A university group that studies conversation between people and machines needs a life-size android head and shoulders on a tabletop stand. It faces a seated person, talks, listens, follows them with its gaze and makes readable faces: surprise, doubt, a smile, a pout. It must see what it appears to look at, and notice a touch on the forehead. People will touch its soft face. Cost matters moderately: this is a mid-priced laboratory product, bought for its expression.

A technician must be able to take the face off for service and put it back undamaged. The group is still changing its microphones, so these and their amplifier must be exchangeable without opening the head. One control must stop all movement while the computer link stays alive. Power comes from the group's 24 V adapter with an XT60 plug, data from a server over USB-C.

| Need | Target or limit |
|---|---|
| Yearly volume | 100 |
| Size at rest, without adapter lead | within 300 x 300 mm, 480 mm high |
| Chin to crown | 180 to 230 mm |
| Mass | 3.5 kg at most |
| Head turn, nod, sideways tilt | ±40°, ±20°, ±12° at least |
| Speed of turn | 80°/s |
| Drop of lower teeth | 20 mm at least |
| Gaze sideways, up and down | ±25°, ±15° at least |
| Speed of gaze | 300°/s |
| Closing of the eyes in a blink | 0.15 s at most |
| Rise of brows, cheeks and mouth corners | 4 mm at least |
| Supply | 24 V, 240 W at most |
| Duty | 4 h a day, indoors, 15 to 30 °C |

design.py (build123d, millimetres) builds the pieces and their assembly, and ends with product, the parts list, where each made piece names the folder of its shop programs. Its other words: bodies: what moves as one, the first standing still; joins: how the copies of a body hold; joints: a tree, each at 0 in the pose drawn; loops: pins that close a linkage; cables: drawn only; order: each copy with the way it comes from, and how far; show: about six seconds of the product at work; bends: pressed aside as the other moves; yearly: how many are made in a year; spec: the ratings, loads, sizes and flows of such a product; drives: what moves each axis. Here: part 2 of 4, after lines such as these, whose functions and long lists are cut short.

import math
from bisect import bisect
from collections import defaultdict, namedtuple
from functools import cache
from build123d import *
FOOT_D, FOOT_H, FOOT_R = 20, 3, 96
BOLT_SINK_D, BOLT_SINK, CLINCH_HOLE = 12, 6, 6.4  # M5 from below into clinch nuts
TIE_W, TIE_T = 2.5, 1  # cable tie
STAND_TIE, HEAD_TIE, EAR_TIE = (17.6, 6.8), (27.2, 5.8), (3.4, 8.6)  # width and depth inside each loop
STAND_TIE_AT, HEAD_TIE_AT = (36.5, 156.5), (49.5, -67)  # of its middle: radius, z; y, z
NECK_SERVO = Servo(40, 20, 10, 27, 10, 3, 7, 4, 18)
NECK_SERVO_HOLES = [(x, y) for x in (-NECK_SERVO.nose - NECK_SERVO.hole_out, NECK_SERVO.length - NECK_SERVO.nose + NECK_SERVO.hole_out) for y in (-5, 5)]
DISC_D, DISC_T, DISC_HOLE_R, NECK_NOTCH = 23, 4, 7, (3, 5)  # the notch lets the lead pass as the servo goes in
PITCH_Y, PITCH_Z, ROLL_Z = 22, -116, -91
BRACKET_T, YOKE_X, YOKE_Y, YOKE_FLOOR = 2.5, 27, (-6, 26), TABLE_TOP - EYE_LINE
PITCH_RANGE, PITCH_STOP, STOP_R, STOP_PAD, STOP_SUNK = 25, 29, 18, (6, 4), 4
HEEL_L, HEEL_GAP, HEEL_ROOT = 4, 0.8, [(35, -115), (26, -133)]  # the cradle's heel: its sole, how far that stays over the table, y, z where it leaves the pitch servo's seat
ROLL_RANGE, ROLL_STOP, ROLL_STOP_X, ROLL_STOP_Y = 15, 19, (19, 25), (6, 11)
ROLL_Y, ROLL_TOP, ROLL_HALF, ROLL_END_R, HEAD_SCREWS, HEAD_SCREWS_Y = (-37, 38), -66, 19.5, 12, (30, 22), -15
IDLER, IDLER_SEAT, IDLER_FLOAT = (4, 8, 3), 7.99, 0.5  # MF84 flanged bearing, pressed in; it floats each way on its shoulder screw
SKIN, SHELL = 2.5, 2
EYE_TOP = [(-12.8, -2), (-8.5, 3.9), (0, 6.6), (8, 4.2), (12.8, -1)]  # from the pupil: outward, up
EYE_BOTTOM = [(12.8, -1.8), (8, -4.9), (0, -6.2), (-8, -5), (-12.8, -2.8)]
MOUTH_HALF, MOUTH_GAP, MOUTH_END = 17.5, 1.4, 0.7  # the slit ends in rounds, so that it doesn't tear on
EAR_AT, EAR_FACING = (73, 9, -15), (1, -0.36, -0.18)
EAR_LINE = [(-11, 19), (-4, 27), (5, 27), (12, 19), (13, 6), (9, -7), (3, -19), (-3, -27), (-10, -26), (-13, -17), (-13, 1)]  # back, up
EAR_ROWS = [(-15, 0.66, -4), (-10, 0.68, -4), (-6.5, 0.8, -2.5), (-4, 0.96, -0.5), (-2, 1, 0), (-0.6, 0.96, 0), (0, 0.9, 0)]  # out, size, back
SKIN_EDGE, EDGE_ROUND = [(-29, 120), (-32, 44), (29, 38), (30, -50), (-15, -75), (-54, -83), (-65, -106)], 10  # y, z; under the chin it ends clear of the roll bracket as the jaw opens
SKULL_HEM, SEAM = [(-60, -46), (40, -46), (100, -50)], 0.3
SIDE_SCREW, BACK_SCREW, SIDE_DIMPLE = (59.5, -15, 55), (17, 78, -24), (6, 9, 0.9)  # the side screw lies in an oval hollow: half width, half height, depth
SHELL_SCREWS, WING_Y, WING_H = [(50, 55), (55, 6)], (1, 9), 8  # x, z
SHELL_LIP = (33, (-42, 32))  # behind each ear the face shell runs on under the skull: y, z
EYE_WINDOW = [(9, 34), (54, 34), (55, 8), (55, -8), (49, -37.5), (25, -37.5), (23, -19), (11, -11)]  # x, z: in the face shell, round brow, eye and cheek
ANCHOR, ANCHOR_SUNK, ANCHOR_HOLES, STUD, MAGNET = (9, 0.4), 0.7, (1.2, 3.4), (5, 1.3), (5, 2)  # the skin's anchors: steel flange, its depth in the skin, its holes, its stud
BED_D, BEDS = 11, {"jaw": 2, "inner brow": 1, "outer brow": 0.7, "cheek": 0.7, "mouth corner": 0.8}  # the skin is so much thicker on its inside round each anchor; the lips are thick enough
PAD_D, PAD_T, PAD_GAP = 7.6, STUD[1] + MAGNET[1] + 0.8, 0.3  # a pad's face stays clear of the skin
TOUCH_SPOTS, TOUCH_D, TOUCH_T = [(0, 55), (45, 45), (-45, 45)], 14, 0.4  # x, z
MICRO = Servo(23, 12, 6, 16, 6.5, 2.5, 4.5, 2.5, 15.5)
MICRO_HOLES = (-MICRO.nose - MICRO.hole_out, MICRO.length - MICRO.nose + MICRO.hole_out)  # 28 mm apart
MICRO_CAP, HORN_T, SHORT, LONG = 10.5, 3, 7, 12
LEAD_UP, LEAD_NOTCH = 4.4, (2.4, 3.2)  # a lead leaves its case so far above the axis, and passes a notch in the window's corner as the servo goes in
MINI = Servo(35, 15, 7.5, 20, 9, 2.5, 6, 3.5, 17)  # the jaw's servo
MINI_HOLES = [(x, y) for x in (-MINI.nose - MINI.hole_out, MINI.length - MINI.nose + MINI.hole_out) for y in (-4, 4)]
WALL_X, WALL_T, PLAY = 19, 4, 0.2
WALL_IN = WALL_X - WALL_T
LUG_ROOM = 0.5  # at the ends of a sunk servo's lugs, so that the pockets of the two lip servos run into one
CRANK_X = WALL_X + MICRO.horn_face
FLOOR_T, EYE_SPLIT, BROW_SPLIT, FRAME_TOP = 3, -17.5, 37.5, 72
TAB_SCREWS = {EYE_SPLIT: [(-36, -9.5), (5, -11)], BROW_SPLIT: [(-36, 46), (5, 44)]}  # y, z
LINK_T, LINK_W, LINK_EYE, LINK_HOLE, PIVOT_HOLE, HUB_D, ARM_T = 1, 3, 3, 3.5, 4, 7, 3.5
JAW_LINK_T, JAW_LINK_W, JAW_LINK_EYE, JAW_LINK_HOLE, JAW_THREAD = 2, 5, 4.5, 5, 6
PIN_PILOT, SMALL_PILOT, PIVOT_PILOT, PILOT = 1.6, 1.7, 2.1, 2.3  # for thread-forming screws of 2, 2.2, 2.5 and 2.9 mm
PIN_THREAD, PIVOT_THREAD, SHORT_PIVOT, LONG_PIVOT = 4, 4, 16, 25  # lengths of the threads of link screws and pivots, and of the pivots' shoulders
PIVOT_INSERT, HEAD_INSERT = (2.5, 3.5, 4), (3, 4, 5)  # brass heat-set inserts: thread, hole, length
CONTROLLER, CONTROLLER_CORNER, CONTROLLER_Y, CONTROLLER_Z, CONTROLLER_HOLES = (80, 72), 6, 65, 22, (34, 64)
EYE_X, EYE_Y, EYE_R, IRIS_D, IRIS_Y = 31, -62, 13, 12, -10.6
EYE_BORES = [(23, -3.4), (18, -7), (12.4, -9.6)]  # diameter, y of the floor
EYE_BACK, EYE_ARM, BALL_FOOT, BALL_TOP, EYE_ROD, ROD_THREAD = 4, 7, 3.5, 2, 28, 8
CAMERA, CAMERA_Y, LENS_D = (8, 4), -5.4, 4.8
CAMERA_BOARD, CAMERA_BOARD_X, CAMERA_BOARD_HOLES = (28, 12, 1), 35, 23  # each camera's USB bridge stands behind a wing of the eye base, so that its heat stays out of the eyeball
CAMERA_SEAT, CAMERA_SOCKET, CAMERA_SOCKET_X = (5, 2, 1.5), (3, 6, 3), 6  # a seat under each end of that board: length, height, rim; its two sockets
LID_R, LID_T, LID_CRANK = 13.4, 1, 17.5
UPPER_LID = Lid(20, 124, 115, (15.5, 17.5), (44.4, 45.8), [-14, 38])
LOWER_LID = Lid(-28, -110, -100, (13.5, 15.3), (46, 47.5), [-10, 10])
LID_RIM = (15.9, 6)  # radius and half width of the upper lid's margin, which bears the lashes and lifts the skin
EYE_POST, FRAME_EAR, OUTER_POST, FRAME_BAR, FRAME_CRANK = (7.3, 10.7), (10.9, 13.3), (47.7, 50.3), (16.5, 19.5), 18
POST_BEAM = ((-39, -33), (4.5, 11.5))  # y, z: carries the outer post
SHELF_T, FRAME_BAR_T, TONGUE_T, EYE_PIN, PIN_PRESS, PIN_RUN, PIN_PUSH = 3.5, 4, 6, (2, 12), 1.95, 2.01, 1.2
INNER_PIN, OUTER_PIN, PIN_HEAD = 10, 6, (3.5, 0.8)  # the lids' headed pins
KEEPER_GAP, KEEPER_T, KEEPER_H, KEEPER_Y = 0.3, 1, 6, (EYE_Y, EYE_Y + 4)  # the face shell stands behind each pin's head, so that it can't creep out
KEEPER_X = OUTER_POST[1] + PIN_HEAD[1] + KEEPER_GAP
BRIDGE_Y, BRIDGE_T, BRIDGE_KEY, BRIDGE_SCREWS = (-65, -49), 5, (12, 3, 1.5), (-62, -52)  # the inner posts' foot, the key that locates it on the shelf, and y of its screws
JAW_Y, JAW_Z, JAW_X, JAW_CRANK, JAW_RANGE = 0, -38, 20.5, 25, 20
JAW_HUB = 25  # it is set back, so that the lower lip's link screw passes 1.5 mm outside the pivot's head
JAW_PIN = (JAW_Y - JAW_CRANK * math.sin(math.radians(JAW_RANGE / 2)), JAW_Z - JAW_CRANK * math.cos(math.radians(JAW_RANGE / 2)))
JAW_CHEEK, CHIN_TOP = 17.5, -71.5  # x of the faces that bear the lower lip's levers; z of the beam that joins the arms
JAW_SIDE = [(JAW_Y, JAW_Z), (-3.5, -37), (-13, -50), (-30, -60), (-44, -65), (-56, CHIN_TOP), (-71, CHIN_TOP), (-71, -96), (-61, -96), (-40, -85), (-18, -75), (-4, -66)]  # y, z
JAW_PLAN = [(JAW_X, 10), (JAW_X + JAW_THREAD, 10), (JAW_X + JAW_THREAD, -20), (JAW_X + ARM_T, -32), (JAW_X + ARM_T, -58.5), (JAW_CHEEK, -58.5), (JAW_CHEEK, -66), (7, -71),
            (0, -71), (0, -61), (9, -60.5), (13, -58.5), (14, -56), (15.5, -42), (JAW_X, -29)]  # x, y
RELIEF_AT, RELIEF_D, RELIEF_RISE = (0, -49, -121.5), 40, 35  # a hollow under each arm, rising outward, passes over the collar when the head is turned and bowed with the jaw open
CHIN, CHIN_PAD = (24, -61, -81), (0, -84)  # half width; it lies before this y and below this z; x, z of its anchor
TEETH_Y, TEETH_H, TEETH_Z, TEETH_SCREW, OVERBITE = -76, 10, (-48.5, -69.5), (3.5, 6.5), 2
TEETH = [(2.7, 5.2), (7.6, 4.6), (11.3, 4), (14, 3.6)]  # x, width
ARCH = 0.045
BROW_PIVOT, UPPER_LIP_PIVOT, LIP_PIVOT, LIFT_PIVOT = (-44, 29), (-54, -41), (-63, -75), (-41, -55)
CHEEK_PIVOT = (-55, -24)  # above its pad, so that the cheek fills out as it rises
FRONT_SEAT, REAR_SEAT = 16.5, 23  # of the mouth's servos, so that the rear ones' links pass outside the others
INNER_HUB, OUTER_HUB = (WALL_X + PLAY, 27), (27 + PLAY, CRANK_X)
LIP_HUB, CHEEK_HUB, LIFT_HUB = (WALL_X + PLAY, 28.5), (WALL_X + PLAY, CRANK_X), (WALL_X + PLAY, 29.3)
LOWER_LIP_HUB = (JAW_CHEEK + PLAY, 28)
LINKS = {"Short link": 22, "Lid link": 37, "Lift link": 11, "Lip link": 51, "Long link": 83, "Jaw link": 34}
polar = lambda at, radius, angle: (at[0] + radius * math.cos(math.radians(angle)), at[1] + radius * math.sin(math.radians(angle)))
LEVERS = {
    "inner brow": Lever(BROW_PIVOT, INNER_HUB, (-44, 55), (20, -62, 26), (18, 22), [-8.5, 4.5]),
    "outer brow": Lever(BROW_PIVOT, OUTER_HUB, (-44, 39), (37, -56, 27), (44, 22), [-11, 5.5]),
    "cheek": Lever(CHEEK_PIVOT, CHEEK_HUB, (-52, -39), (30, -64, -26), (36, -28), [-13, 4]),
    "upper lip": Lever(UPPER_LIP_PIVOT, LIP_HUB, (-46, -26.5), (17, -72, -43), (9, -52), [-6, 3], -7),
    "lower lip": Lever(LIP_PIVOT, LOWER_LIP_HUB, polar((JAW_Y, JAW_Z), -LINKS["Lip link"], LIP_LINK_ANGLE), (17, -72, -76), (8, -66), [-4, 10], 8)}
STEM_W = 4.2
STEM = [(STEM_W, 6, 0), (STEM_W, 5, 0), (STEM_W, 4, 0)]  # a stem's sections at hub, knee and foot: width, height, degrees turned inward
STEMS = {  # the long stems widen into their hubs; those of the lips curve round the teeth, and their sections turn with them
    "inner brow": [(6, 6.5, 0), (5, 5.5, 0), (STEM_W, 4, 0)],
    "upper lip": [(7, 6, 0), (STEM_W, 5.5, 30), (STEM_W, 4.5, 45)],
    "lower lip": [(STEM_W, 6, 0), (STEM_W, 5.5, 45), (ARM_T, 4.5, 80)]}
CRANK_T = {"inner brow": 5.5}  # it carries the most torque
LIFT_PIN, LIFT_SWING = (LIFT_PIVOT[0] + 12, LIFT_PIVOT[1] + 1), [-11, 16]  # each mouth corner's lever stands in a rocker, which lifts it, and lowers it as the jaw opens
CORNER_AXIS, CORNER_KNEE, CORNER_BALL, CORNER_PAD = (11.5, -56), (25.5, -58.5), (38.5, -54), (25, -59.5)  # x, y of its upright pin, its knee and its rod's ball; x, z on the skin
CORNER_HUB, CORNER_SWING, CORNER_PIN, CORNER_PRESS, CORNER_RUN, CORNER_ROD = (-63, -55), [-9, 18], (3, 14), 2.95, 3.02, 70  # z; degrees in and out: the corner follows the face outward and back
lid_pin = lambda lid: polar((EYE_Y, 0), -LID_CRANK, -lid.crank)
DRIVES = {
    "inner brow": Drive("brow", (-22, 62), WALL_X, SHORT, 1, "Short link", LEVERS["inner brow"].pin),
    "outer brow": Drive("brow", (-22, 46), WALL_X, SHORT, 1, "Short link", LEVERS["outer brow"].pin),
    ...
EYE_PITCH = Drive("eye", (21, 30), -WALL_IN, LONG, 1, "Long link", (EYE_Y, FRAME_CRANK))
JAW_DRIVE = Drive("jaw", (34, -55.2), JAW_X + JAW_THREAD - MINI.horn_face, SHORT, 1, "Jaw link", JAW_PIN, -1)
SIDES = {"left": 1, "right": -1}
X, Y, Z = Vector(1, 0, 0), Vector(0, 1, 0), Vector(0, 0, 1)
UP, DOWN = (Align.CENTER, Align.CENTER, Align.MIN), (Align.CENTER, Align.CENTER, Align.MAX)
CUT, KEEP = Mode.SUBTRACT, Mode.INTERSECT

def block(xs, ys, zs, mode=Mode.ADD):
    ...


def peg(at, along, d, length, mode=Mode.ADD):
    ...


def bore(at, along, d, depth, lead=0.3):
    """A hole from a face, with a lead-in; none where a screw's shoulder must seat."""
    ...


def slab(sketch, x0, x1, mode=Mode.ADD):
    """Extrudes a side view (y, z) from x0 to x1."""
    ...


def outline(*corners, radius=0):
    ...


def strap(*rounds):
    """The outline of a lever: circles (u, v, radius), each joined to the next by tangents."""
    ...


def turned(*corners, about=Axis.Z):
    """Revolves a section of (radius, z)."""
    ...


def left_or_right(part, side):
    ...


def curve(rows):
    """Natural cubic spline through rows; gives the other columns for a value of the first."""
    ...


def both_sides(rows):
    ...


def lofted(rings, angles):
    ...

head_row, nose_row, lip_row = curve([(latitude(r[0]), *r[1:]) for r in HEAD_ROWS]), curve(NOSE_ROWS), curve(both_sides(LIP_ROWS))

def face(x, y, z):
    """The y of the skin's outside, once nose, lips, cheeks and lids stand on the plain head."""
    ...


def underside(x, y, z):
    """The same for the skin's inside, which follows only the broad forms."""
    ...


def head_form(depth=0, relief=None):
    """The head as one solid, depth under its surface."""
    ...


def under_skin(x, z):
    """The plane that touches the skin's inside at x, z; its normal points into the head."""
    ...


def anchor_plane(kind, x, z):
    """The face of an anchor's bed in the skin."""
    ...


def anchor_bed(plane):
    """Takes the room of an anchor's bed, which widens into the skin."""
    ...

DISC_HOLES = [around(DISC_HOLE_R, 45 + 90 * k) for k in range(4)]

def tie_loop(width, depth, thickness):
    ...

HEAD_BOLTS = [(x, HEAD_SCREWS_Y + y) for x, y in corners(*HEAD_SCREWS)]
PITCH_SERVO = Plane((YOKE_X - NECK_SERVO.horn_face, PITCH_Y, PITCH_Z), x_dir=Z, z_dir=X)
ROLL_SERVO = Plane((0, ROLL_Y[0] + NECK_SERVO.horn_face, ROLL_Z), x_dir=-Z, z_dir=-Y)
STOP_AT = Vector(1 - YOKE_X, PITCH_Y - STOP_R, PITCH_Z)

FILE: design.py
def make_neck_cradle():
    """Holds the pitch and roll servos crosswise, and has a stub for each idler and the stops of pitch and roll.

    Leaning back, its heel meets the rear edge of the yoke's floor, so that the servo's torque doesn't pass through stop pin and idler."""
    s, (near, far), tip = NECK_SERVO, ROLL_STOP_X, math.radians(ROLL_STOP)
    middle, seat_t, wall = s.length / 2 - s.nose, 8, 3
    under_bracket = lambda x: (x, ROLL_Z + (ROLL_TOP - BRACKET_T - ROLL_Z) / math.cos(tip) - x * math.tan(tip))  # at ROLL_STOP
    horns = both_sides([(s.width / 2 + wall, ROLL_Z + 8), under_bracket(near), under_bracket(far), (far, ROLL_Z + 9), (s.width / 2 + wall, ROLL_Z - 9)])
    axis, sole = Vector(PITCH_Y, PITCH_Z), Vector(YOKE_Y[1], YOKE_FLOOR + HEEL_GAP)  # at PITCH_STOP
    heel = [axis + (sole + corner - axis).rotate(Axis.Z, PITCH_STOP) for corner in ((0, BRACKET_T), (0, 0), (HEEL_L, 0))]
    with BuildPart() as part:
        for plane in (PITCH_SERVO, ROLL_SERVO):
            with BuildSketch(plane):
                with Locations((middle, 0)):
                    RectangleRounded(s.length + 2 * s.lug_out + 1, s.width + 2 * wall + 1, 3)
            extrude(amount=-seat_t)
            with Locations(plane), Locations((middle, 0)):
                Box(s.length - 4, s.width + 2 * wall + 1, s.below + wall, align=DOWN)
        slab(strap((STOP_AT.Y, PITCH_Z, 6), (PITCH_Y, PITCH_Z, 10)), STOP_AT.X, -s.width / 2)
        slab(outline(*[(p.X, p.Y) for p in heel], *HEEL_ROOT), PITCH_SERVO.origin.X - seat_t, PITCH_SERVO.origin.X)
        peg((STOP_AT.X, PITCH_Y, PITCH_Z), -X, 5.4, 1 - IDLER_FLOAT)
        extrude(Plane.XZ.offset(-ROLL_STOP_Y[0]) * outline(*horns), amount=ROLL_STOP_Y[1] - ROLL_STOP_Y[0], dir=Y)  # the roll bracket lands on these
        peg((0, PITCH_Y, ROLL_Z), Y, 14, ROLL_Y[1] - 1 - PITCH_Y)
        peg((0, ROLL_Y[1] - 1, ROLL_Z), Y, 5.4, 1 - IDLER_FLOAT)
        for plane, lead_end in ((PITCH_SERVO, -1), (ROLL_SERVO, 1)):
            with Locations(plane), Locations((middle, 0, s.above)):
                Box(s.length + 2 * PLAY, s.width + 2 * PLAY, s.below + s.above + PLAY, align=DOWN, mode=CUT)
            with Locations(plane), Locations((middle + lead_end * s.length / 2, 0)):
                Box(2 * NECK_NOTCH[0], NECK_NOTCH[1], seat_t, align=DOWN, mode=CUT)
            with BuildSketch(plane):  # lead-in
                with Locations((middle, 0)):
                    Rectangle(s.length + 2 * PLAY + 1, s.width + 2 * PLAY + 1)
            extrude(amount=-0.5, taper=45, mode=CUT)
            for hole in NECK_SERVO_HOLES:
                bore(plane.from_local_coords(hole), -plane.z_dir, PILOT, seat_t - 0.8)
        bore((IDLER_FLOAT - YOKE_X, PITCH_Y, PITCH_Z), X, PIVOT_PILOT, 6.5, 0.2)
        bore((0, ROLL_Y[1] - IDLER_FLOAT, ROLL_Z), -Y, PIVOT_PILOT, 6.5, 0.2)
        bore(STOP_AT, X, IDLER[0] + PLAY, STOP_SUNK)
        peg(STOP_AT, X, PIVOT_PILOT, STOP_SUNK + 6.5, CUT)
    return part.part


# ======== Head frame

def case_ends(drive, s=MICRO):
    return sorted((drive.at[0] - drive.tail * s.nose, drive.at[0] + drive.tail * (s.length - s.nose)))


def window(drive, inside, s=MICRO, notch_up=LEAD_UP):
    """The way for a servo's case from its seat inward, with a lead-in and a notch for its lead."""
    (front, back), z = case_ends(drive, s), drive.at[1]
    end = back if drive.lead > 0 else front
    block((inside, drive.seat), (front - PLAY, back + PLAY), (z - s.width / 2 - PLAY, z + s.width / 2 + PLAY), CUT)
    block((inside, drive.seat), (end, end + drive.lead * LEAD_NOTCH[0]), (z + notch_up + PLAY - LEAD_NOTCH[1] / 2, z + notch_up + PLAY + LEAD_NOTCH[1] / 2), CUT)
    with BuildSketch(Plane((drive.seat, (front + back) / 2, z), x_dir=Y, z_dir=X), mode=Mode.PRIVATE) as mouth:
        Rectangle(s.length + 2 * PLAY + 0.6, s.width + 2 * PLAY + 0.6)
    extrude(mouth.sketch, amount=-0.3, taper=45, mode=CUT)


def servo_seats(base):
    """Pads, windows and screw holes for the servos of one base, in its left wall."""
    m, drives = MICRO, [drive for drive in DRIVES.values() if drive.base == base]
    for drive in drives:
        (front, back), z = case_ends(drive), drive.at[1]
        if drive.seat != WALL_X:
            block((min(drive.seat - WALL_T, WALL_X), drive.seat), (front - m.lug_out, back + m.lug_out), (z - m.width / 2 - 2, z + m.width / 2 + 2))
    for drive in drives:
        (front, back), (y, z) = case_ends(drive), drive.at
        if drive.seat < WALL_X:
            block((drive.seat, WALL_X), (front - m.lug_out - LUG_ROOM, back + m.lug_out + LUG_ROOM), (z - m.width / 2 - PLAY, z + m.width / 2 + PLAY), CUT)
        window(drive, 0.2)
        for hole in MICRO_HOLES:
            bore((drive.seat, y + drive.tail * hole, z), -X, PIN_PILOT, 6, 0.2)


def tabs(split):
    """They rise inside the next base's wall, which is screwed to them."""
    for y, z in TAB_SCREWS[split]:
        slab(strap((y, split - 4, 3), (y, z, 3)), WALL_IN - WALL_T, WALL_IN)
        block((WALL_IN - WALL_T, WALL_IN), (y - 3, y + 3), (split - 7, split))
        bore((WALL_IN, y, z), -X, PIN_PILOT, WALL_T)


def tab_holes(split):
    for y, z in TAB_SCREWS[split]:
        bore((WALL_X, y, z), -X, 2.4, WALL_T)


def pivot_sunk(shoulder, face, hub_end):
    """How deep a pivot's shoulder stands behind the face that it is screwed into, for its head to lie just off the hub's end."""
    return shoulder - (hub_end + PLAY - face)


BROW_SEAT, CHEEK_SEAT, UPPER_LIP_SEAT, LIFT_SEAT, JAW_SEAT, LIP_SEAT = (  # x of the face, y and z of the axis, depth of the bore
    (face, *at, pivot_sunk(shoulder, face, end)) for face, at, shoulder, end in (
        (WALL_X, BROW_PIVOT, LONG_PIVOT, OUTER_HUB[1]), (WALL_X, CHEEK_PIVOT, LONG_PIVOT, CHEEK_HUB[1]), (WALL_X, UPPER_LIP_PIVOT, SHORT_PIVOT, LIP_HUB[1]),
        (WALL_X, LIFT_PIVOT, SHORT_PIVOT, LIFT_HUB[1]), (JAW_X - PLAY, (JAW_Y, JAW_Z), SHORT_PIVOT, JAW_HUB), (JAW_CHEEK, LIP_PIVOT, SHORT_PIVOT, LOWER_LIP_HUB[1])))


def pivot_seat(x, y, z, sunk):
    """A pivot's shoulder stands in a reamed bore, so that its thread isn't bent, and is tightened onto the brass insert in the bore's floor."""
    _, hole, length = PIVOT_INSERT
    bore((x, y, z), -X, PIVOT_HOLE, sunk)
    peg((x, y, z), -X, hole, sunk + length + 1.5, CUT)


def wing(x, z):
    """An arm from the wall to the face shell."""
    block((WALL_IN, x + 4), WING_Y, (z - WING_H / 2, z + WING_H / 2))
    peg((x, WING_Y[1], z), -Y, 3.2, WING_Y[1] - WING_Y[0], CUT)


def board_post(z, start):
    x = CONTROLLER_HOLES[0] / 2
    slab(outline((start, z - 4), (CONTROLLER_Y, z - 3), (CONTROLLER_Y, z + 3), (start, z + 4)), x - 3, x + 3)
    bore((x, CONTROLLER_Y, z), -Y, PILOT, 9)


def camera_board_plane(side):
    """The board's underside; the normal points back."""
    return Plane((side * CAMERA_BOARD_X, WING_Y[1] + CAMERA_SEAT[1], SHELL_SCREWS[1][1]), x_dir=X * side, z_dir=Y)


def camera_board_seats():
    """They hold the board off the wing, and their rims locate it."""
    (length, width, thick), (seat, high, rim), plane = CAMERA_BOARD, CAMERA_SEAT, camera_board_plane(1)
    with Locations(plane.offset(-high)), GridLocations(length - seat + rim, 0, 2, 1):
        Box(seat + rim, width + 2 * rim, high + thick, align=UP)
    with BuildSketch(plane, mode=Mode.PRIVATE) as recess:
        Rectangle(length + 2 * PLAY, width + 2 * PLAY)
    extrude(recess.sketch, amount=thick, taper=-15, mode=CUT)
    for s in (1, -1):
        bore(plane.from_local_coords((s * CAMERA_BOARD_HOLES / 2, 0)), -Y, PIN_PILOT, 7)


def make_jaw_base():
    """Stands on the roll bracket; carries the jaw, the upper teeth and the drives of cheeks and mouth."""
    floor, (cy, cz), (py, pz), (ly, lz), (bx, by, bz) = ROLL_TOP + FLOOR_T, CHEEK_PIVOT, UPPER_LIP_PIVOT, LIFT_PIVOT, BACK_SCREW
    post_z, (tie_y, tie_z), top = CONTROLLER_Z - CONTROLLER_HOLES[1] / 2, HEAD_TIE_AT, DRIVES["cheek"].at[1] + MICRO.width / 2 + 2
    (front, back), seat, jaw_z = case_ends(JAW_DRIVE, MINI), JAW_DRIVE.seat, JAW_DRIVE.at[1]
    lugs, case = (front - MINI.lug_out - PLAY, back + MINI.lug_out + PLAY), (jaw_z - MINI.width / 2 - PLAY, jaw_z + MINI.width / 2 + PLAY)
    with BuildPart() as part:
        slab(outline((-50, EYE_SPLIT), (cy - 4, cz + 4), (cy - 4, cz - 4), (py - 4, pz + 3), (py - 4, pz - 4), (ly - 4, pz - 4), (ly - 4, lz - 2), (-31, ROLL_TOP), (54, ROLL_TOP), (60, -32),
                     (60, post_z + 3), (50, post_z + 3), (48, top), (19.5, top), (19.5, EYE_SPLIT)), WALL_IN, WALL_X)
        block((0, WALL_X), (-31, tie_y - HEAD_TIE[1] / 2 - 2), (ROLL_TOP, floor))
        for pivot in (CHEEK_PIVOT, UPPER_LIP_PIVOT, LIFT_PIVOT):
            peg((0, *pivot), X, 7.6, WALL_X)
        peg((5, JAW_Y, JAW_Z), X, 8.4, JAW_SEAT[0] - 5)
        block((0, TEETH_SCREW[0] + 3.5), (TEETH_Y + TEETH_SCREW[1] - 3.5, py), (TEETH_Z[0], pz - 1))
        bore((TEETH_SCREW[0], TEETH_Y + TEETH_SCREW[1], TEETH_Z[0]), Z, PIN_PILOT, 5.5)
        for x, y in HEAD_BOLTS[2:]:
            peg((x, y, ROLL_TOP), Z, 7.8, 8)
            bore((x, y, ROLL_TOP), Z, HEAD_INSERT[1], HEAD_INSERT[2] + 1.5)
        tabs(EYE_SPLIT)
        board_post(post_z, 53)
        peg((bx, 54, bz), Y, 7, by - 54)
        bore((bx, by, bz), -Y, PILOT, 9)
        servo_seats("jaw")
        for pivot in (CHEEK_SEAT, UPPER_LIP_SEAT, LIFT_SEAT, JAW_SEAT):
            pivot_seat(*pivot)
        block((0, WALL_X), (tie_y - HEAD_TIE[1] / 2, tie_y), (tie_z - 4, floor))  # the harness is tied to this bar
        extrude(Pos(0, tie_y, tie_z) * tie_loop(*HEAD_TIE, TIE_T + 0.4), amount=TIE_W / 2 + 0.5, both=True, mode=CUT)
        mirror(about=Plane.YZ)
        block((seat - 5, seat), (lugs[0] - 2, lugs[1]), (floor, case[1] + 2))  # the jaw servo stands in this web
        block((seat, WALL_X), (lugs[0] - 2, lugs[0]), (floor, case[1] + 2))
        block((seat, WALL_X), (lugs[0], lugs[1]), (case[1], case[1] + 2))
        block((seat, WALL_X), lugs, case, CUT)
        window(JAW_DRIVE, -MINI.below + seat, MINI, -PLAY)
        for u, v in MINI_HOLES:
            bore((seat, JAW_DRIVE.at[0] - u, jaw_z + v), -X, PIN_PILOT, 5, 0.2)
    return part.part


def make_eye_base():
    """Carries the drives of eyes and lids, the cameras' boards, a shelf for the eye bridge, and a post for the lids at the outer corner of each eye."""
    m, (py, pz), shelf = MICRO, EYE_PITCH.at, EYE_SPLIT + SHELF_T
    with BuildPart() as part:
        slab(outline((-43, EYE_SPLIT), (-43, -12), (-39, -9), (-39, BROW_SPLIT), (WING_Y[1], BROW_SPLIT), (WING_Y[1], EYE_SPLIT)), WALL_IN, WALL_X)
        block((0, WALL_X), (-43, -39.5), (EYE_SPLIT, -12))
        block((0, EYE_POST[1]), (BRIDGE_Y[0], -40), (EYE_SPLIT, shelf))
        block((WALL_IN, OUTER_POST[1]), *POST_BEAM)
        slab(strap((sum(POST_BEAM[0]) / 2 - 0.5, sum(POST_BEAM[1]) / 2, 3.4), (EYE_Y, 0, 2.5)), *OUTER_POST)
        bore((OUTER_POST[1], EYE_Y, 0), -X, PIN_PRESS, OUTER_POST[1] - OUTER_POST[0], 0.2)
        block((0, WALL_X), (3, WING_Y[1]), (-3, 1))
        wing(*SHELL_SCREWS[1])
        camera_board_seats()
        tabs(BROW_SPLIT)
        servo_seats("eye")
        tab_holes(EYE_SPLIT)
        mirror(about=Plane.YZ)
        with Locations((0, sum(BRIDGE_Y) / 2, shelf)):
            Box(*BRIDGE_KEY, align=UP)
        chamfer(part.edges(Select.LAST).group_by(Axis.Z)[-1], 0.4)
        for y in BRIDGE_SCREWS:
            bore((0, y, EYE_SPLIT), Z, 2.4, SHELF_T)
        block((-WALL_X, -WALL_IN), (WING_Y[1], py + m.length - m.nose + m.lug_out + 1), (pz - 9, BROW_SPLIT + 1.5))  # the eye pitch servo's seat
        block((-WALL_X, -WALL_IN), (WING_Y[1], WING_Y[1] + 0.5), (BROW_SPLIT, BROW_SPLIT + 2), CUT)
        window(EYE_PITCH, -WALL_X)
        for hole in MICRO_HOLES:
            bore((-WALL_IN, py + hole, pz), -X, PIN_PILOT, WALL_T)
    return part.part


def make_eye_bridge():
    """The two inner posts, on which eye frame and lids turn. They are a piece of their own, so that a reamer reaches through both."""
    sole, (near, far), (key_w, key_d, key_h) = EYE_SPLIT + SHELF_T, EYE_POST, BRIDGE_KEY
    with BuildPart() as part:
        block((0, far), BRIDGE_Y, (sole, sole + BRIDGE_T))
        slab(strap((EYE_Y + 1.5, sole + BRIDGE_T, 4), (EYE_Y, 0, 3)), near, far)
        bore((near, EYE_Y, 0), X, PIN_PRESS, far - near, 0.2)
        mirror(about=Plane.YZ)
        with Locations((0, sum(BRIDGE_Y) / 2, sole)):
            Box(key_w + PLAY, key_d + PLAY, key_h + 2 * PLAY, align=UP, mode=CUT)
        for y in BRIDGE_SCREWS:
            bore((0, y, sole), Z, PIN_PILOT, BRIDGE_T)
    return part.part


def make_brow_base():
    """Carries the brow drives, the top of the face shell, the rear skull and the controller."""
    (py, pz), (sx, sy, sz) = BROW_PIVOT, SIDE_SCREW
    with BuildPart() as part:
        slab(outline((py - 3.5, pz), (py + 3.5, pz), (py + 3.5, BROW_SPLIT), (WING_Y[1], BROW_SPLIT), (WING_Y[1], 62), (0, FRAME_TOP), (-36, FRAME_TOP), (py - 3.5, 44)), WALL_IN, WALL_X)
        peg((0, py, pz), X, 7.6, WALL_X)
        block((0, WALL_X), (-30, -4), (FRAME_TOP - FLOOR_T, FRAME_TOP))
        wing(*SHELL_SCREWS[0])
        slab(strap((sy, sz, 2.8), (sum(WING_Y) / 2, sz, 2.8)), sx - 6.5, sx)
        bore((sx, sy, sz), -X, SMALL_PILOT, 6.5)
        board_post(CONTROLLER_Z + CONTROLLER_HOLES[1] / 2, WING_Y[1] - 1)
        servo_seats("brow")
        tab_holes(BROW_SPLIT)
        pivot_seat(*BROW_SEAT)
        mirror(about=Plane.YZ)
    return part.part


# ======== Jaw, levers and links

def anchor_cup(pad):
    """The seat of a magnet, and before it a cup for the anchor's stud, which takes the shear. The cup opens straight forward, the way that the face comes off."""
    floor = pad.offset(STUD[1])
    peg(floor.origin, pad.z_dir, MAGNET[0] + 0.1, MAGNET[1], CUT)
    peg(floor.origin, -pad.z_dir, STUD[0] + 0.2, 3, CUT)
    extrude(Face(Wire.make_circle(STUD[0] / 2 + 0.12, floor)), amount=4, dir=-Y, mode=CUT)


def make_jaw():
    """Two deep arms, each on a shoulder screw. The servo's link pulls the left one, and the solid chin carries the torque over to the right and presses the skin down."""
    (chin_x, chin_y, chin_z), screw_y, anchor = CHIN, TEETH_Y + OVERBITE + TEETH_SCREW[1], anchor_plane("jaw", *CHIN_PAD)
    lining, outside = head_form(SKIN, underside), JAW_X + JAW_THREAD
    with BuildPart() as part:
        slab(outline(*JAW_SIDE) + strap((JAW_Y, JAW_Z, 4.5), (JAW_PIN[0] - 2, JAW_PIN[1], 6.5)), 0, outside)
        extrude(outline(*JAW_PLAN), amount=100, dir=-Z, mode=KEEP)
        block((0, JAW_X), (-95, JAW_Y), (CHIN_TOP, 0), CUT)
        peg(RELIEF_AT, X.rotate(Axis.Y, -RELIEF_RISE), RELIEF_D, 60, CUT)
        block((0, chin_x), (-95, chin_y), (-100, chin_z))
        block((0, TEETH_SCREW[0] + 3.5), (screw_y - 3.5, LIP_PIVOT[0]), (chin_z, TEETH_Z[1]))
        peg((0, *LIP_PIVOT), X, 7.6, JAW_CHEEK)
        peg((JAW_HUB, JAW_Y, JAW_Z), X, 14, outside - JAW_HUB, CUT)
        bore((JAW_HUB, JAW_Y, JAW_Z), -X, PIVOT_HOLE, JAW_HUB - JAW_X)
        pivot_seat(*LIP_SEAT)
        bore((TEETH_SCREW[0], screw_y, TEETH_Z[1]), -Z, PIN_PILOT, 5.5)
        mirror(about=Plane.YZ)
        add(lining, mode=KEEP)
        peg(anchor.origin, anchor.z_dir, PAD_D, PAD_T)
        anchor_bed(anchor)
        anchor_cup(anchor)
        bore((outside, *JAW_PIN), -X, PILOT, JAW_THREAD, 0)
    return part.part


def make_teeth():
    """Eight front teeth on their gum, drawn as the upper row; the lower is the same piece turned over."""
    arch, gum = [(x, ARCH * x * x, width) for x, width in both_sides(TEETH)], 3.5
    with BuildPart() as part:
        extrude(strap(*[(x, y, 2.3) for x, y, _ in arch]), amount=-gum)
        extrude(outline(*[(x, y) for x, y, _ in arch]), amount=-2.5)
        for x, y, width in arch:
            with BuildSketch(Plane((x, y, -TEETH_H / 2 - 1), x_dir=(1, 2 * ARCH * x, 0), z_dir=(2 * ARCH * x, -1, 0))):
                RectangleRounded(width, TEETH_H - 2, 1.3)
            extrude(amount=1.3, both=True)
        with Locations(*[(s * TEETH_SCREW[0], TEETH_SCREW[1], 0) for s in (1, -1)]):
            Hole(1.2, gum)
    return part.part


def stem(*points):
    """A lever's arm, lofted through (point, section)."""
    sections = []
    for at, (width, height, turn) in points:
        with BuildSketch(Plane(at, x_dir=X.rotate(Axis.Z, -turn), z_dir=-Y.rotate(Axis.Z, -turn)), mode=Mode.PRIVATE) as section:
            RectangleRounded(width, height, 1)
        sections.append(section.sketch.face())
    loft(sections)


@cache
def skin_lever(name):
    """Hub, crank, and a stem that ends in the pad for the skin's anchor; the left one."""
    lever, pad = LEVERS[name], anchor_plane(name, *LEVERS[name].pad)
    (x0, x1), pin_x = lever.hub, DRIVES[name].seat + MICRO.horn_face
    foot = pad.from_local_coords((0, lever.foot, PAD_T - 1.2))
    with BuildPart() as part:
        stem(*zip((Vector((x0 + x1) / 2, *lever.pivot), lever.knee, foot), STEMS.get(name, STEM)))
        peg(pad.offset(PAD_GAP).origin, pad.z_dir, PAD_D, PAD_T - PAD_GAP)
        if lever.foot:
            extrude(pad.offset(1) * strap((0, 0, PAD_D / 2 - 0.2), (0, lever.foot, 2.8)), amount=PAD_T - 1.1, dir=pad.z_dir)
        peg((x0, *lever.pivot), X, HUB_D, x1 - x0)
        slab(strap((*lever.pivot, HUB_D / 2), (*lever.pin, 2.6)), x1 - CRANK_T.get(name, ARM_T), x1)
        if pin_x > x1:
            peg((pin_x, *lever.pin), -X, 5.2, pin_x - x1)
        bore((x1, *lever.pivot), -X, PIVOT_HOLE, x1 - x0)
        bore((pin_x, *lever.pin), -X, PIN_PILOT, 5, 0)
        anchor_cup(pad)
    return part.part


@cache
def corner_rocker():
    """Lifts a mouth corner: a long hub with its crank, and a fork for the corner's lever; the left one."""
    (x0, x1), (y, z), (fork_x, fork_y), pin_x = LIFT_HUB, LIFT_PIVOT, CORNER_AXIS, FRONT_SEAT + MICRO.horn_face
    low, high = (sum(CORNER_HUB) / 2 + s * CORNER_PIN[1] / 2 for s in (-1, 1))
    web = (y - 10, y - 5.3)
    with BuildPart() as part:
        peg((x0, y, z), X, HUB_D, x1 - x0)
        slab(strap((y, z, HUB_D / 2), (*LIFT_PIN, 2.6)), x1 - ARM_T, x1)
        peg((pin_x, *LIFT_PIN), -X, 5.2, pin_x - x1)
        block((x0, x0 + 5), (web[0] + 1.5, y), (z - 3, z + 3))
        extrude(Plane.XZ.offset(-web[1]) * outline((fork_x - 3.5, low), (fork_x + 3.5, low), (x0 + 5, z - 3), (x0 + 5, high), (fork_x - 3.5, high)), amount=web[1] - web[0], dir=-Y)
        extrude(outline((fork_x + 6, web[0]), (x0 + 5, web[0] + 2), (x0 + 5, web[0])), amount=-80, dir=Z, mode=CUT)
        extrude(Plane.XY.offset(low) * strap((fork_x, web[0] + 1, 3.5), (fork_x, fork_y, 3.5)), amount=high - low, dir=Z)
        block((0, x0), (fork_y - 5, web[0]), (CORNER_HUB[0] - PLAY, CORNER_HUB[1] + PLAY), CUT)
        bore((fork_x, fork_y, high), -Z, CORNER_PRESS, high - low)
        bore((x1, y, z), -X, PIVOT_HOLE, x1 - x0)
        bore((pin_x, *LIFT_PIN), -X, PIN_PILOT, 5, 0)
    return part.part

@cache
def corner_lever():
    """Draws a mouth corner out and back, or purses it: it reaches round the teeth, and has a ledge for its rod's ball, level with the rocker's axis; the left one."""
    (low, high), pad, ledge = CORNER_HUB, anchor_plane("mouth corner", *CORNER_PAD), LIFT_PIVOT[1] - BALL_FOOT
    with BuildPart() as part:
        extrude(Plane.XY.offset(low) * strap((*CORNER_AXIS, HUB_D / 2), (*CORNER_KNEE, 3)), amount=high - low, dir=Z)
        extrude(Plane.XY.offset(low) * strap((*CORNER_KNEE, 3), (*CORNER_BALL, 2.6)), amount=ledge - low, dir=Z)
        stem((Vector(*CORNER_KNEE, (low + high) / 2), (STEM_W, 7.5, 0)), (pad.offset(PAD_T - 1.2).origin, (STEM_W, 5, 0)))
        peg(pad.offset(PAD_GAP).origin, pad.z_dir, PAD_D, PAD_T - PAD_GAP)
        bore((*CORNER_AXIS, high), -Z, CORNER_RUN, high - low)
        bore((*CORNER_BALL, ledge), -Z, PIN_PILOT, ledge - low, 0)
        anchor_cup(pad)
    return part.part


def make_inner_brow_lever(side):
    return left_or_right(skin_lever("inner brow"), side)


def make_outer_brow_lever(side):
    return left_or_right(skin_lever("outer brow"), side)


def make_cheek_lever(side):
    return left_or_right(skin_lever("cheek"), side)


def make_upper_lip_lever(side):
    return left_or_right(skin_lever("upper lip"), side)


def make_lower_lip_lever(side):
    return left_or_right(skin_lever("lower lip"), side)


def make_mouth_corner_lever(side):
    return left_or_right(corner_lever(), side)


def make_corner_rocker(side):
    return left_or_right(corner_rocker(), side)


def link_sizes(name):
    """Thickness, width, radius of the eyes, diameter of the holes."""
    return (JAW_LINK_T, JAW_LINK_W, JAW_LINK_EYE, JAW_LINK_HOLE) if name == "Jaw link" else (LINK_T, LINK_W, LINK_EYE, LINK_HOLE)


def make_link(name):
    length, (thickness, width, eye, hole) = LINKS[name], link_sizes(name)
    with BuildPart() as part:
        with BuildSketch():
            with Locations((length / 2, 0)):
                Rectangle(length, width)
            with Locations((0, 0), (length, 0)):
                Circle(eye)
        extrude(amount=thickness)
        with Locations((0, 0, thickness), (length, 0, thickness)):
            Hole(hole / 2)
    return part.part


def make_rod(length):
    """Threaded M2 at both ends."""
    with BuildPart() as part:
        Cylinder(1, length, align=UP)
    return part.part


# ======== Eyes; eyeball, iris, carrier and camera are drawn about the eye's centre

def make_eye_frame():
    """Pitches both eyes: a bar behind them, with a tongue into each."""
    (near, far), pin_x, half = (EYE_Y + y for y in FRAME_BAR), EYE_PITCH.seat + MICRO.horn_face, FRAME_BAR_T / 2
    with BuildPart() as part:
        block((0, EYE_X + 2), (near, far), (-half, half))
        extrude(strap((EYE_X, far - 2, 2), (EYE_X, EYE_Y + 5, 2), (EYE_X, EYE_Y, 2.6)), amount=half, both=True)
        peg((EYE_X, EYE_Y, -TONGUE_T / 2), Z, 5.4, TONGUE_T)
        bore((EYE_X, EYE_Y, TONGUE_T / 2), -Z, PIN_RUN, TONGUE_T, 0.2)
        peg((EYE_X - 3, EYE_Y, 0), X, 2.4, 6, CUT)  # lets a reamer through to the ears
        slab(strap((EYE_Y, 0, 3), (far - 2, 0, half)), *FRAME_EAR)
        mirror(about=Plane.YZ)
        slab(strap((EYE_Y, 0, 3), (EYE_Y, FRAME_CRANK, 2.6)), -FRAME_EAR[1], -FRAME_EAR[0])
        peg((-FRAME_EAR[0], EYE_Y, FRAME_CRANK), X, 5.2, pin_x + FRAME_EAR[0])
        bore((pin_x, EYE_Y, FRAME_CRANK), -X, PIN_PILOT, 5, 0)
        for s in (1, -1):
            bore((s * FRAME_EAR[0], EYE_Y, 0), X * s, PIN_RUN, FRAME_EAR[1] - FRAME_EAR[0], 0.2)
    return part.part


def make_eye_carrier():
    """Holds the camera, forks over the frame's tongue, and has a ledge on each side for the yaw rod's ball."""
    (d, front), back, fork, ledge = EYE_BORES[1], EYE_BORES[0][1], TONGUE_T / 2 + PLAY / 2, 4.2
    with BuildPart() as part:
        peg((0, front, 0), Y, d - 0.2, back - front)
        for s in (1, -1):
            extrude(Plane.XY.offset(s * fork) * strap((0, back - 0.5, 3), (0, 0, 3)), amount=s * (EYE_PIN[1] / 2 - fork))
            extrude(Plane.XY.offset(-BALL_FOOT) * strap((s * 2.5, back + 1, 2), (s * EYE_ARM, 0, 2)), amount=-ledge)
            peg((s * EYE_ARM, 0, -BALL_FOOT), -Z, PIN_PILOT, ledge, CUT)
        peg((0, 0, -EYE_PIN[1] / 2), -Z, 6, BALL_FOOT + ledge - EYE_PIN[1] / 2)  # a floor under the pin
        peg((0, front, 0), Y, EYE_BORES[0][0] - 0.4, EYE_R, KEEP)
        block((-CAMERA[0] / 2 - 0.1, CAMERA[0] / 2 + 0.1), (front - 1, CAMERA_Y), (-CAMERA[0] / 2 - 0.1, CAMERA[0] / 2 + 0.1), CUT)
        block((-1.5, 1.5), (front - 1, back), (EYE_PIN[1] / 2 + 0.3, d / 2), CUT)  # way for the camera's lead
        block((-1.5, 1.5), (front - 1, CAMERA_Y), (0, d / 2), CUT)
        bore((0, 0, EYE_PIN[1] / 2), -Z, PIN_PRESS, EYE_PIN[1] + PLAY, 0.2)
        peg((0, 0, 0), -Z, PIN_PUSH, EYE_R, CUT)  # to push it out
    return part.part


def eye_globe(radius):
    """A ball whose poles lie on the line of gaze."""
    return Solid.make_sphere(radius, Plane((0, 0, 0), x_dir=-Z, z_dir=Y))


def make_eyeball():
    with BuildPart() as part:
        add(eye_globe(EYE_R))
        block((-EYE_R, EYE_R), (EYE_BACK, EYE_R), (-EYE_R, EYE_R), CUT)
        block((-EYE_R, EYE_R), (1.5, EYE_R), (-6.5, 6.5), CUT)  # room for the yaw rod
        for d, floor in EYE_BORES:
            peg((0, floor, 0), Y, d, 2 * EYE_R, CUT)
        peg((0, IRIS_Y, 0), -Y, IRIS_D + 0.1, 3, CUT)
        peg((0, 0, 0), -Y, LENS_D + 0.4, EYE_R, CUT)
    return part.part


def make_iris():
    with BuildPart() as part:
        peg((0, IRIS_Y, 0), -Y, IRIS_D, 3)
        add(eye_globe(EYE_R), mode=KEEP)
        peg((0, 0, 0), -Y, LENS_D + PLAY, EYE_R, CUT)
    return part.part


def eyelid(lid, side):
    """A slice of a hollow ball, with a hub at each corner of the eye and a crank for its link between them."""
    outer, centre, lower = LID_R + LID_T, Vector(EYE_X, EYE_Y, 0), lid is LOWER_LID
    ray = lambda angle, radius: polar((EYE_Y, 0), -radius, -angle)
    ball = lambda radius: Solid.make_sphere(radius, Plane(centre, x_dir=Y, z_dir=X))
    wedge = outline((EYE_Y, 0), *(ray(a, 30) for a in (lid.front, (lid.front + lid.back) / 2, lid.back)))
    pole, arm = 12.3, ray(-100, 7) if lower else ray(110, 5)
    with BuildPart() as part:
        add(ball(outer))
        if not lower:
            with BuildPart(mode=Mode.PRIVATE) as margin:
                add(ball(LID_RIM[0]))
                extrude(Plane.XZ.offset(-EYE_Y + 5) * Pos(0, -0.15) * eye_opening(1), amount=20, dir=-Y, mode=KEEP)
                block((EYE_X - LID_RIM[1], EYE_X + LID_RIM[1]), (EYE_Y - 20, EYE_Y), (0, 10), KEEP)
            add(margin.part)
        slab(wedge, *((EYE_X - pole, EYE_X + pole) if lower else (lid.inner[0], lid.outer[1])), KEEP)
        for (x0, x1), shell in ((lid.inner, EYE_X - pole + 2.5), (lid.outer[::-1], EYE_X + pole - 2.5)):
            slab(strap((EYE_Y, 0, 2.5), (*arm, 2.1)), x0, x1)
            if lower:  # its arms pass under the upper lid's hubs
                peg((x0, *arm), X * (shell - x0), 4, abs(shell - x0))
        if not lower:
            peg((lid.outer[0], EYE_Y, 0), -X, 5, 1)
        slab(strap((*ray(lid.crank - math.copysign(6, lid.front), LID_R), 3), (*ray(lid.crank, LID_CRANK), 2.5)), CRANK_X - PIN_THREAD, CRANK_X)
        add(ball(LID_R), mode=CUT)
        bore((lid.inner[0], EYE_Y, 0), X, PIN_RUN, lid.inner[1] - lid.inner[0] + 1, 0.2)
        bore((lid.outer[1], EYE_Y, 0), -X, PIN_RUN, lid.outer[1] - lid.outer[0] + 1, 0.2)
        bore((CRANK_X, *lid_pin(lid)), -X, PIN_PILOT, PIN_THREAD, 0)
    return left_or_right(part.part, side)


def make_upper_lid(side):
    return eyelid(UPPER_LID, side)


def make_lower_lid(side):
    return eyelid(LOWER_LID, side)


# ======== Skin and skull

def behind_skin(gap=0):
    """Side view of all that lies behind the skin's edge."""
    edge = [(y + gap, z + gap * (z > 0)) for y, z in SKIN_EDGE]
    return outline(*edge, (edge[-1][0] - 10, -140), (140, -140), (140, 140), (edge[0][0] + 3, 140), radius=EDGE_ROUND)


def eye_opening(side):
    with BuildSketch() as sketch:
        with BuildLine():
            top, bottom = (Spline([(side * (EYE_X + u), z) for u, z in line]) for line in (EYE_TOP, EYE_BOTTOM))
            Line(top @ 1, bottom @ 0)
            Line(bottom @ 1, top @ 0)
        make_face()
    return sketch.sketch


def mouth_opening():
    xs = [MOUTH_HALF * k / 4 for k in range(-4, 5)]
    with BuildSketch() as sketch:
        with BuildLine():
            top, bottom = (Spline([(x, lip_row(x)[1] + s * MOUTH_GAP / 2 * (1 - 0.4 * (x / MOUTH_HALF) ** 2)) for x in xs]) for s in (1, -1))
            Line(top @ 0, bottom @ 0)
            Line(top @ 1, bottom @ 1)
        make_face()
        with Locations(*[(x, lip_row(x)[1]) for x in (xs[0], xs[-1])]):
            Circle(MOUTH_END)
    return sketch.sketch


def ear_plane(side):
    facing = Vector(side * EAR_FACING[0], *EAR_FACING[1:])
    return Plane((side * EAR_AT[0], *EAR_AT[1:]), x_dir=Z.cross(facing), z_dir=facing)


@cache
def ear(side):
    plane = ear_plane(side)

    def form(rows, up=0):
        rings = [[plane.from_local_coords((side * (u * size + back), v * size + up, out)) for u, v in EAR_LINE + EAR_LINE[:1]] for out, size, back in rows]
        return lofted(rings, range(len(EAR_LINE) + 1))
    with BuildPart() as part:
        add(form(EAR_ROWS))
        add(form([(-2.2, 0.5, 0), (-1.6, 0.62, 0), (-0.6, 0.68, 0), (0.6, 0.72, 0)], 4), mode=CUT)  # inside the rim
        add(form([(-6.5, 0.16, -3.5), (-5.5, 0.27, -3.5), (-3.5, 0.34, -3.5), (1, 0.42, -3.5)], 0), mode=CUT)  # the bowl
    return part.part


@cache
def skin_outside():
    """What the mould's cavity forms: face, ears and the rims of eyes and mouth."""
    with BuildPart() as part:
        add(head_form(0, face))
        add([ear(1), ear(-1)])
        for opening in (eye_opening(1), eye_opening(-1), mouth_opening()):
            extrude(Plane.XZ.offset(-EYE_Y + 3) * opening, amount=40, dir=-Y, mode=CUT)
    return part.part


def pin_keeper(side):
    """The tip of the face shell's finger behind an outer lid pin; it is let into the skin."""
    block((side * KEEPER_X, side * (KEEPER_X + KEEPER_T)), KEEPER_Y, (-PIN_HEAD[0] / 2, PIN_HEAD[0] / 2))


ANCHORS = {  # the body that moves each; its kind, and its x, z on the skin
    "jaw": ("jaw", *CHIN_PAD), **{f"{hand} {kind}": (kind, side * x, z) for hand, side in SIDES.items() for kind, (x, z) in [*((k, lever.pad) for k, lever in LEVERS.items()), ("mouth corner", CORNER_PAD)]}}


@cache
def skin_room():
    """What its core forms: the inside, with a socket for each pair of lids and their outer hubs, and a bed with an undercut pocket for each anchor."""
    with BuildPart() as pocket:
        turned((0, 0.6), (0, -ANCHOR_SUNK - ANCHOR[1]), (ANCHOR[0] / 2, -ANCHOR_SUNK - ANCHOR[1]), (ANCHOR[0] / 2, -ANCHOR_SUNK), (STUD[0] / 2 + 0.5, -ANCHOR_SUNK), (STUD[0] / 2 + 0.5, 0.6))
    with BuildPart() as part:
        add(head_form(SKIN, underside))
        for kind, x, z in ANCHORS.values():
            if kind in BEDS:
                anchor_bed(anchor_plane(kind, x, z))
        with Locations(*[(s * EYE_X, EYE_Y, 0) for s in (1, -1)]):
            Sphere(LID_R + LID_T + 0.4, rotation=(0, 0, 90))
        for s in (1, -1):
            peg((s * (EYE_X + 10), EYE_Y, 0), X * s, 5.8, OUTER_POST[1] + 0.3 - EYE_X - 10)
            peg((s * OUTER_POST[1], EYE_Y, 0), X * s, PIN_HEAD[0] + 0.5, PIN_HEAD[1] + KEEPER_GAP)
            pin_keeper(s)
        add([anchor_plane(*at) * pocket.part for at in ANCHORS.values()])
    return part.part


@cache
def make_face_skin():
    with BuildPart() as part:
        add(skin_outside())
        slab(behind_skin(), -100, 100, CUT)
        add(skin_room(), mode=CUT)
    return part.part


def make_lash_strip(side):
    """A strip of lashes, as it lies on the upper lid's margin."""
    line, sections = curve(EYE_TOP), []
    for k in range(9):
        u = -8 + k * 2.25
        z, x = line(u)[0] - 0.7, EYE_X + u
        root, reach = EYE_Y - math.sqrt(LID_RIM[0] ** 2 - u * u - z * z), 2 + 2 * math.sin(math.pi * (k + 1) / 11)
        sections.append(Wire.make_polygon([(x, root + 0.8, z - 0.5), (x, root - reach, z), (x, root - reach, z + 0.4), (x, root + 0.8, z + 0.5)]))
    with BuildPart() as part:
        add(Solid.make_loft(sections))
        add(Solid.make_sphere(LID_RIM[0], Plane((EYE_X, EYE_Y, 0), x_dir=Y, z_dir=X)), mode=CUT)
    return left_or_right(part.part, side)


def make_face_shell():
    """The rigid face under the skin, back to its edge behind the ears, with windows where the skin is moved."""
    lining, (lip, (lip_low, lip_high)) = head_form(SKIN, underside), SHELL_LIP
    with BuildPart() as lugs:
        for x, z in both_sides(SHELL_SCREWS):
            reach = abs(x) + 2.8 if z == SIDE_SCREW[2] else 70  # the skull's screws lie outside the upper pair
            block((x - math.copysign(3.5, x), math.copysign(reach, x)), (-52, WING_Y[0]), (z - WING_H / 2, z + WING_H / 2))
            bore((x, WING_Y[0], z), -Y, PILOT, 9)
        tongue = EYE_POST[0] - PIN_HEAD[1] - KEEPER_GAP
        block((-tongue, tongue), (-85, EYE_Y + 1.5), (-1.5, 1.5))  # keeps the lids' inner pins in
        add(head_form(SKIN + 1, underside), mode=KEEP)
    with BuildPart() as part:
        add(lining)
        slab(behind_skin(-1) - outline((0, lip_low), (lip, lip_low), (lip, lip_high), (0, lip_high)), -100, 100, CUT)
        add(head_form(SKIN + SHELL, underside), mode=CUT)
        add(lugs.part)
        with BuildSketch(Plane.XZ.offset(20)):
            with Locations((0, -73)):
                RectangleRounded(96, 62, 10)
            with Locations((0, -44)):
                RectangleRounded(32, 12, 3)  # the upper lip's levers rise into this
            for s in (1, -1):
                add(outline(*[(s * x, z) for x, z in EYE_WINDOW], radius=4))
                with Locations((s * (KEEPER_X + KEEPER_H / 2), 0)):  # a finger keeps each outer pin in
                    RectangleRounded(KEEPER_H, KEEPER_H, 1, mode=CUT)
        extrude(amount=90, mode=CUT)
        for s in (1, -1):
            pin_keeper(s)
        block((-48, 48), (-21, lip), (-100, -50), CUT)
        for spot in TOUCH_SPOTS:
            plane = under_skin(*spot).offset(2 * TOUCH_T)
            peg(plane.origin, -plane.z_dir, TOUCH_D + 0.6, 3, CUT)
            peg(plane.origin, plane.z_dir, 4, 4, CUT)
    return part.part


def make_rear_skull():
    outside, (sx, sy, sz), (bx, by, bz) = head_form(), SIDE_SCREW, BACK_SCREW
    with BuildPart() as bosses:
        for s in (1, -1):
            peg((s * sx, sy, sz), X * s, 9, 12)
            peg((s * bx, by, bz), Y, 10, 16)
        add(head_form(1.4), mode=KEEP)
    with BuildPart() as part:
        add(outside)
        slab(behind_skin(SEAM), -100, 100, KEEP)
        slab(outline(*SKULL_HEM, (100, -110), (-60, -110)), -100, 100, CUT)
        add(head_form(SHELL), mode=CUT)
        add(bosses.part)
        with BuildSketch(Plane.YZ):
            with Locations((sy - 1, sz - 2)):
                Ellipse(*SIDE_DIMPLE[:2])
        add(extrude(amount=100, both=True, mode=Mode.PRIVATE) - head_form(SIDE_DIMPLE[2]), mode=CUT)
        for s in (1, -1):
            peg((s * (sx + 3), sy, sz), X * s, 4.8, 12, CUT)
            bore((s * sx, sy, sz), X * s, 2.4, 3)
            peg((s * bx, by + 2.5, bz), Y, 7, 20, CUT)
            bore((s * bx, by, bz), Y, 3.2, 2.5)
    return part.part


# ======== Bought parts

def servo_case(s, holes, hole_d, shaft_d, cap):
    with BuildPart() as part:
        with BuildSketch(Plane.XY.offset(-s.below)):
            with Locations((s.length / 2 - s.nose, 0)):
                RectangleRounded(s.length, s.width, 1)
        extrude(amount=s.below + s.above)
        with BuildSketch():
            with Locations((s.length / 2 - s.nose, 0)):
                RectangleRounded(s.length + 2 * s.lug_out, s.width - 1, 1.5)
            with Locations(*holes):
                Circle(hole_d / 2, mode=CUT)
        extrude(amount=s.lug_t)
        if cap > s.above:
            extrude(Plane.XY.offset(s.above) * strap((0, 0, s.nose - 0.3), (s.nose, 0, 2.8)), amount=cap - s.above)
        peg((0, 0, cap), -Z, shaft_d + 0.1, 6, CUT)
    return part.part


def make_neck_servo():
    return servo_case(NECK_SERVO, NECK_SERVO_HOLES, 3.4, 6, NECK_SERVO.above)


def make_micro_servo():
    return servo_case(MICRO, [(x, 0) for x in MICRO_HOLES], 2.4, 4, MICRO_CAP)


def make_jaw_servo():
    return servo_case(MINI, MINI_HOLES, 2.4, 5, MINI.above)


def make_jaw_horn():
    top, case = MINI.horn_face, MINI.above
    with BuildPart() as part:
        turned((0, case - 5.9), (2.5, case - 5.9), (2.5, case + 0.3), (4.5, case + 0.3), (4.5, top), (0, top))
        extrude(Plane.XY.offset(top) * strap((0, 0, 4.5), (JAW_DRIVE.horn, 0, 3.8)), amount=-JAW_THREAD)
        peg((0, 0, top), -Z, 4.4, 1.4, CUT)
        peg((0, 0, top - 1.4), Z, 3.8, 1.2)
        peg((JAW_DRIVE.horn, 0, top), -Z, PILOT, JAW_THREAD, CUT)
    return part.part


def make_disc_horn():
    """The neck servo's 25-tooth output with its disc; four M3 on 14 mm."""
    top, case = NECK_SERVO.horn_face, NECK_SERVO.above
    with BuildPart() as part:
        turned((0, case - 5.9), (3, case - 5.9), (3, case + 0.3), (4.5, case + 0.3), (4.5, top - DISC_T), (DISC_D / 2, top - DISC_T), (DISC_D / 2, top), (3, top), (3, top - 1), (0, top - 1))
        with Locations(*[p + Z * top for p in DISC_HOLES]):
            Hole(1.5, DISC_T)
    return part.part


def make_horn(radius):
    """The micro servo's output with its arm and centre screw."""
    top = MICRO.horn_face
    with BuildPart() as part:
        turned((0, MICRO_CAP - 5.9), (2, MICRO_CAP - 5.9), (2, MICRO_CAP + 0.3), (3.5, MICRO_CAP + 0.3), (3.5, top), (0, top))
        extrude(Plane.XY.offset(top) * strap((0, 0, 3.5), (radius, 0, 2.5)), amount=-HORN_T)
        peg((0, 0, top), -Z, 4.4, 1.4, CUT)
        peg((0, 0, top - 1.4), Z, 3.8, 1.2)
        peg((radius, 0, top), -Z, PIN_PILOT, HORN_T, CUT)
    return part.part


SCREWS = {  # standard name, diameter, length, head diameter and height, kind
    **{f"Screw {d:g}x{length:g}": (f"TAPPING {d:g}x{length:g}", d, length, 1.9 * d, 0.83 * d, "pan") for d, length in ((2, 7), (2, 8), (2, 10), (2.2, 8), (2.9, 9.5), (2.9, 13), (2.9, 16))},
    **{f"Button screw M3x{length}": (f"ISO7380 M3x{length}", 3, length, 5.7, 1.65, "button") for length in (6, 8)},
    **{f"Cap screw M3x{length}": (f"ISO4762 M3x{length}", 3, length, 5.5, 3, "cap") for length in (4, 20)},
    "Cap screw M5x30": ("ISO4762 M5x30", 5, 30, 8.5, 5, "cap"),
    "Flat screw M3x30": ("ISO10642 M3x30", 3, 30, 6.7, 1.86, "flat"),
    "Wood screw 4x20": ("WOOD 4x20", 4, 20, 8, 2, "wood")}
SHOULDER_SCREWS = {  # thread-forming: shoulder diameter and length, thread diameter and length, head diameter
    "Link screw": (LINK_HOLE - 0.03, LINK_T + 0.5, 2, PIN_THREAD, 5),
    "Jaw link screw": (JAW_LINK_HOLE - 0.03, JAW_LINK_T + 0.5, 2.9, JAW_THREAD, 7),
    "Idler screw": (IDLER[0] - 0.02, IDLER[2] + 2 * IDLER_FLOAT, 2.5, 5, 5.4),
    "Stop screw": (IDLER[0] - 0.02, STOP_SUNK + STOP_PAD[1], 2.5, 5, 5.4)}
PIVOTS = {name: (PIVOT_HOLE - 0.02, length, PIVOT_INSERT[0], PIVOT_THREAD, 6) for name, length in (("Short pivot", SHORT_PIVOT), ("Long pivot", LONG_PIVOT))}  # the same, with a metric thread


def make_screw(d, length, head_d, head_h, kind):
    """kind: "cap", "button", "pan" (thread-forming), "flat" or "wood" (both countersunk)."""
    r, big, sunk_head = d / 2, head_d / 2, kind in ("flat", "wood")
    point = {"pan": (0.1 * d, 0.8 * d), "wood": (0.04 * d, 1.2 * d)}.get(kind, (0.39 * d, 0.12 * d))
    head = {"cap": [(big, 0), (big, 0.9 * head_h), (0.91 * big, head_h)], "button": [(big, 0), (big, 0.15 * head_h), (0.8 * big, 0.6 * head_h), (0.4 * big, head_h)],
            "pan": [(big, 0), (big, 0.58 * head_h), (0.66 * big, head_h)]}.get(kind, [(big, 0)])
    top = head[-1][1]
    with BuildPart() as part:
        turned((0, -length), (point[0], -length), (r, point[1] - length), (r, -head_h * sunk_head), *head, (0, top))
        with BuildSketch(Plane.XY.offset(top)):
            if kind in ("pan", "wood"):
                Rectangle(0.5 * head_d, 0.12 * head_d)
                Rectangle(0.12 * head_d, 0.5 * head_d)
            else:
                RegularPolygon(0.4 * d if kind == "cap" else d / 3, 6, major_radius=False)
        extrude(amount=-0.55 * head_h, mode=CUT)
    return part.part


def make_shoulder_screw(d, length, thread_d, thread_l, head_d):
    """Its origin is on the shoulder that seats."""
    with BuildPart() as part:
        turned((0, -thread_l), (thread_d / 2 - 0.3, -thread_l), (thread_d / 2, 0.5 - thread_l), (thread_d / 2, 0), (d / 2, 0), (d / 2, length), (head_d / 2, length),
               (head_d / 2, length + 0.9), (head_d / 2 - 0.4, length + 1.3), (0, length + 1.3))
        with BuildSketch(Plane.XY.offset(length + 1.3)):
            RegularPolygon(0.75, 6, major_radius=False)
        extrude(amount=-1, mode=CUT)
    return part.part


def make_ring(bore_d, outside_d, height, flange=None):
    with BuildPart() as part:
        Cylinder(outside_d / 2, height, align=UP)
        if flange:
            peg((0, 0, height), -Z, *flange)
        if bore_d:
            peg((0, 0, 0), Z, bore_d, height, CUT)
    return part.part


def make_lid_pin(length):
    """Its origin is under the head, which stops it and by which it is drawn out."""
    r, (head_d, head_t) = EYE_PIN[0] / 2, PIN_HEAD
    with BuildPart() as part:
        turned((0, -length), (r - 0.2, -length), (r, 0.2 - length), (r, 0), (head_d / 2, 0), (head_d / 2, head_t), (0, head_t))
    return part.part


def make_anchor():
    """The stud half of a sew-on magnetic snap; its origin is on the skin's inside. Silicone adhesive keys through the flange's holes."""
    back = -ANCHOR_SUNK - ANCHOR[1]
    with BuildPart() as part:
        turned((0, back), (ANCHOR[0] / 2, back), (ANCHOR[0] / 2, -ANCHOR_SUNK), (STUD[0] / 2, -ANCHOR_SUNK), (STUD[0] / 2, STUD[1] - 0.2), (STUD[0] / 2 - 0.2, STUD[1]), (0, STUD[1]))
        with PolarLocations(ANCHOR_HOLES[1], 6):
            Hole(ANCHOR_HOLES[0] / 2)
    return part.part


def make_insert(d, outside, length):
    with BuildPart() as part:
        turned((d / 2, 0), (outside / 2, 0), (outside / 2, -length), (d / 2, -length))
    return part.part


def make_nut():
    with BuildPart() as part:
        with BuildSketch():
            RegularPolygon(2, 6, major_radius=False)
            Circle(1, mode=CUT)
        extrude(amount=1.6)
    return part.part


def make_clinch_nut():
    with BuildPart() as part:
        turned((2.5, -0.9), (CLINCH_HOLE / 2, -0.9), (CLINCH_HOLE / 2, 0), (4.35, 0), (4.35, 2), (2.5, 2))
    return part.part


def make_cable_tie(width, depth):
    """As it lies when drawn tight, with its tail cut off."""
    with BuildPart() as part:
        extrude(tie_loop(width, depth, TIE_T), amount=TIE_W / 2, both=True)
        block((-1.8, 1.8), (depth / 2, depth / 2 + 3), (-2, 2))
        block((-TIE_T / 2, TIE_T / 2), (depth / 2 + TIE_T, depth / 2 + 3), (-TIE_W / 2, TIE_W / 2), CUT)
    return part.part


def make_foot():
    with BuildPart() as part:
        Cone(0.42 * FOOT_D, FOOT_D / 2, FOOT_H, align=DOWN)
    return part.part


SOCKET_L, SOCKET_THREAD = 11, 5
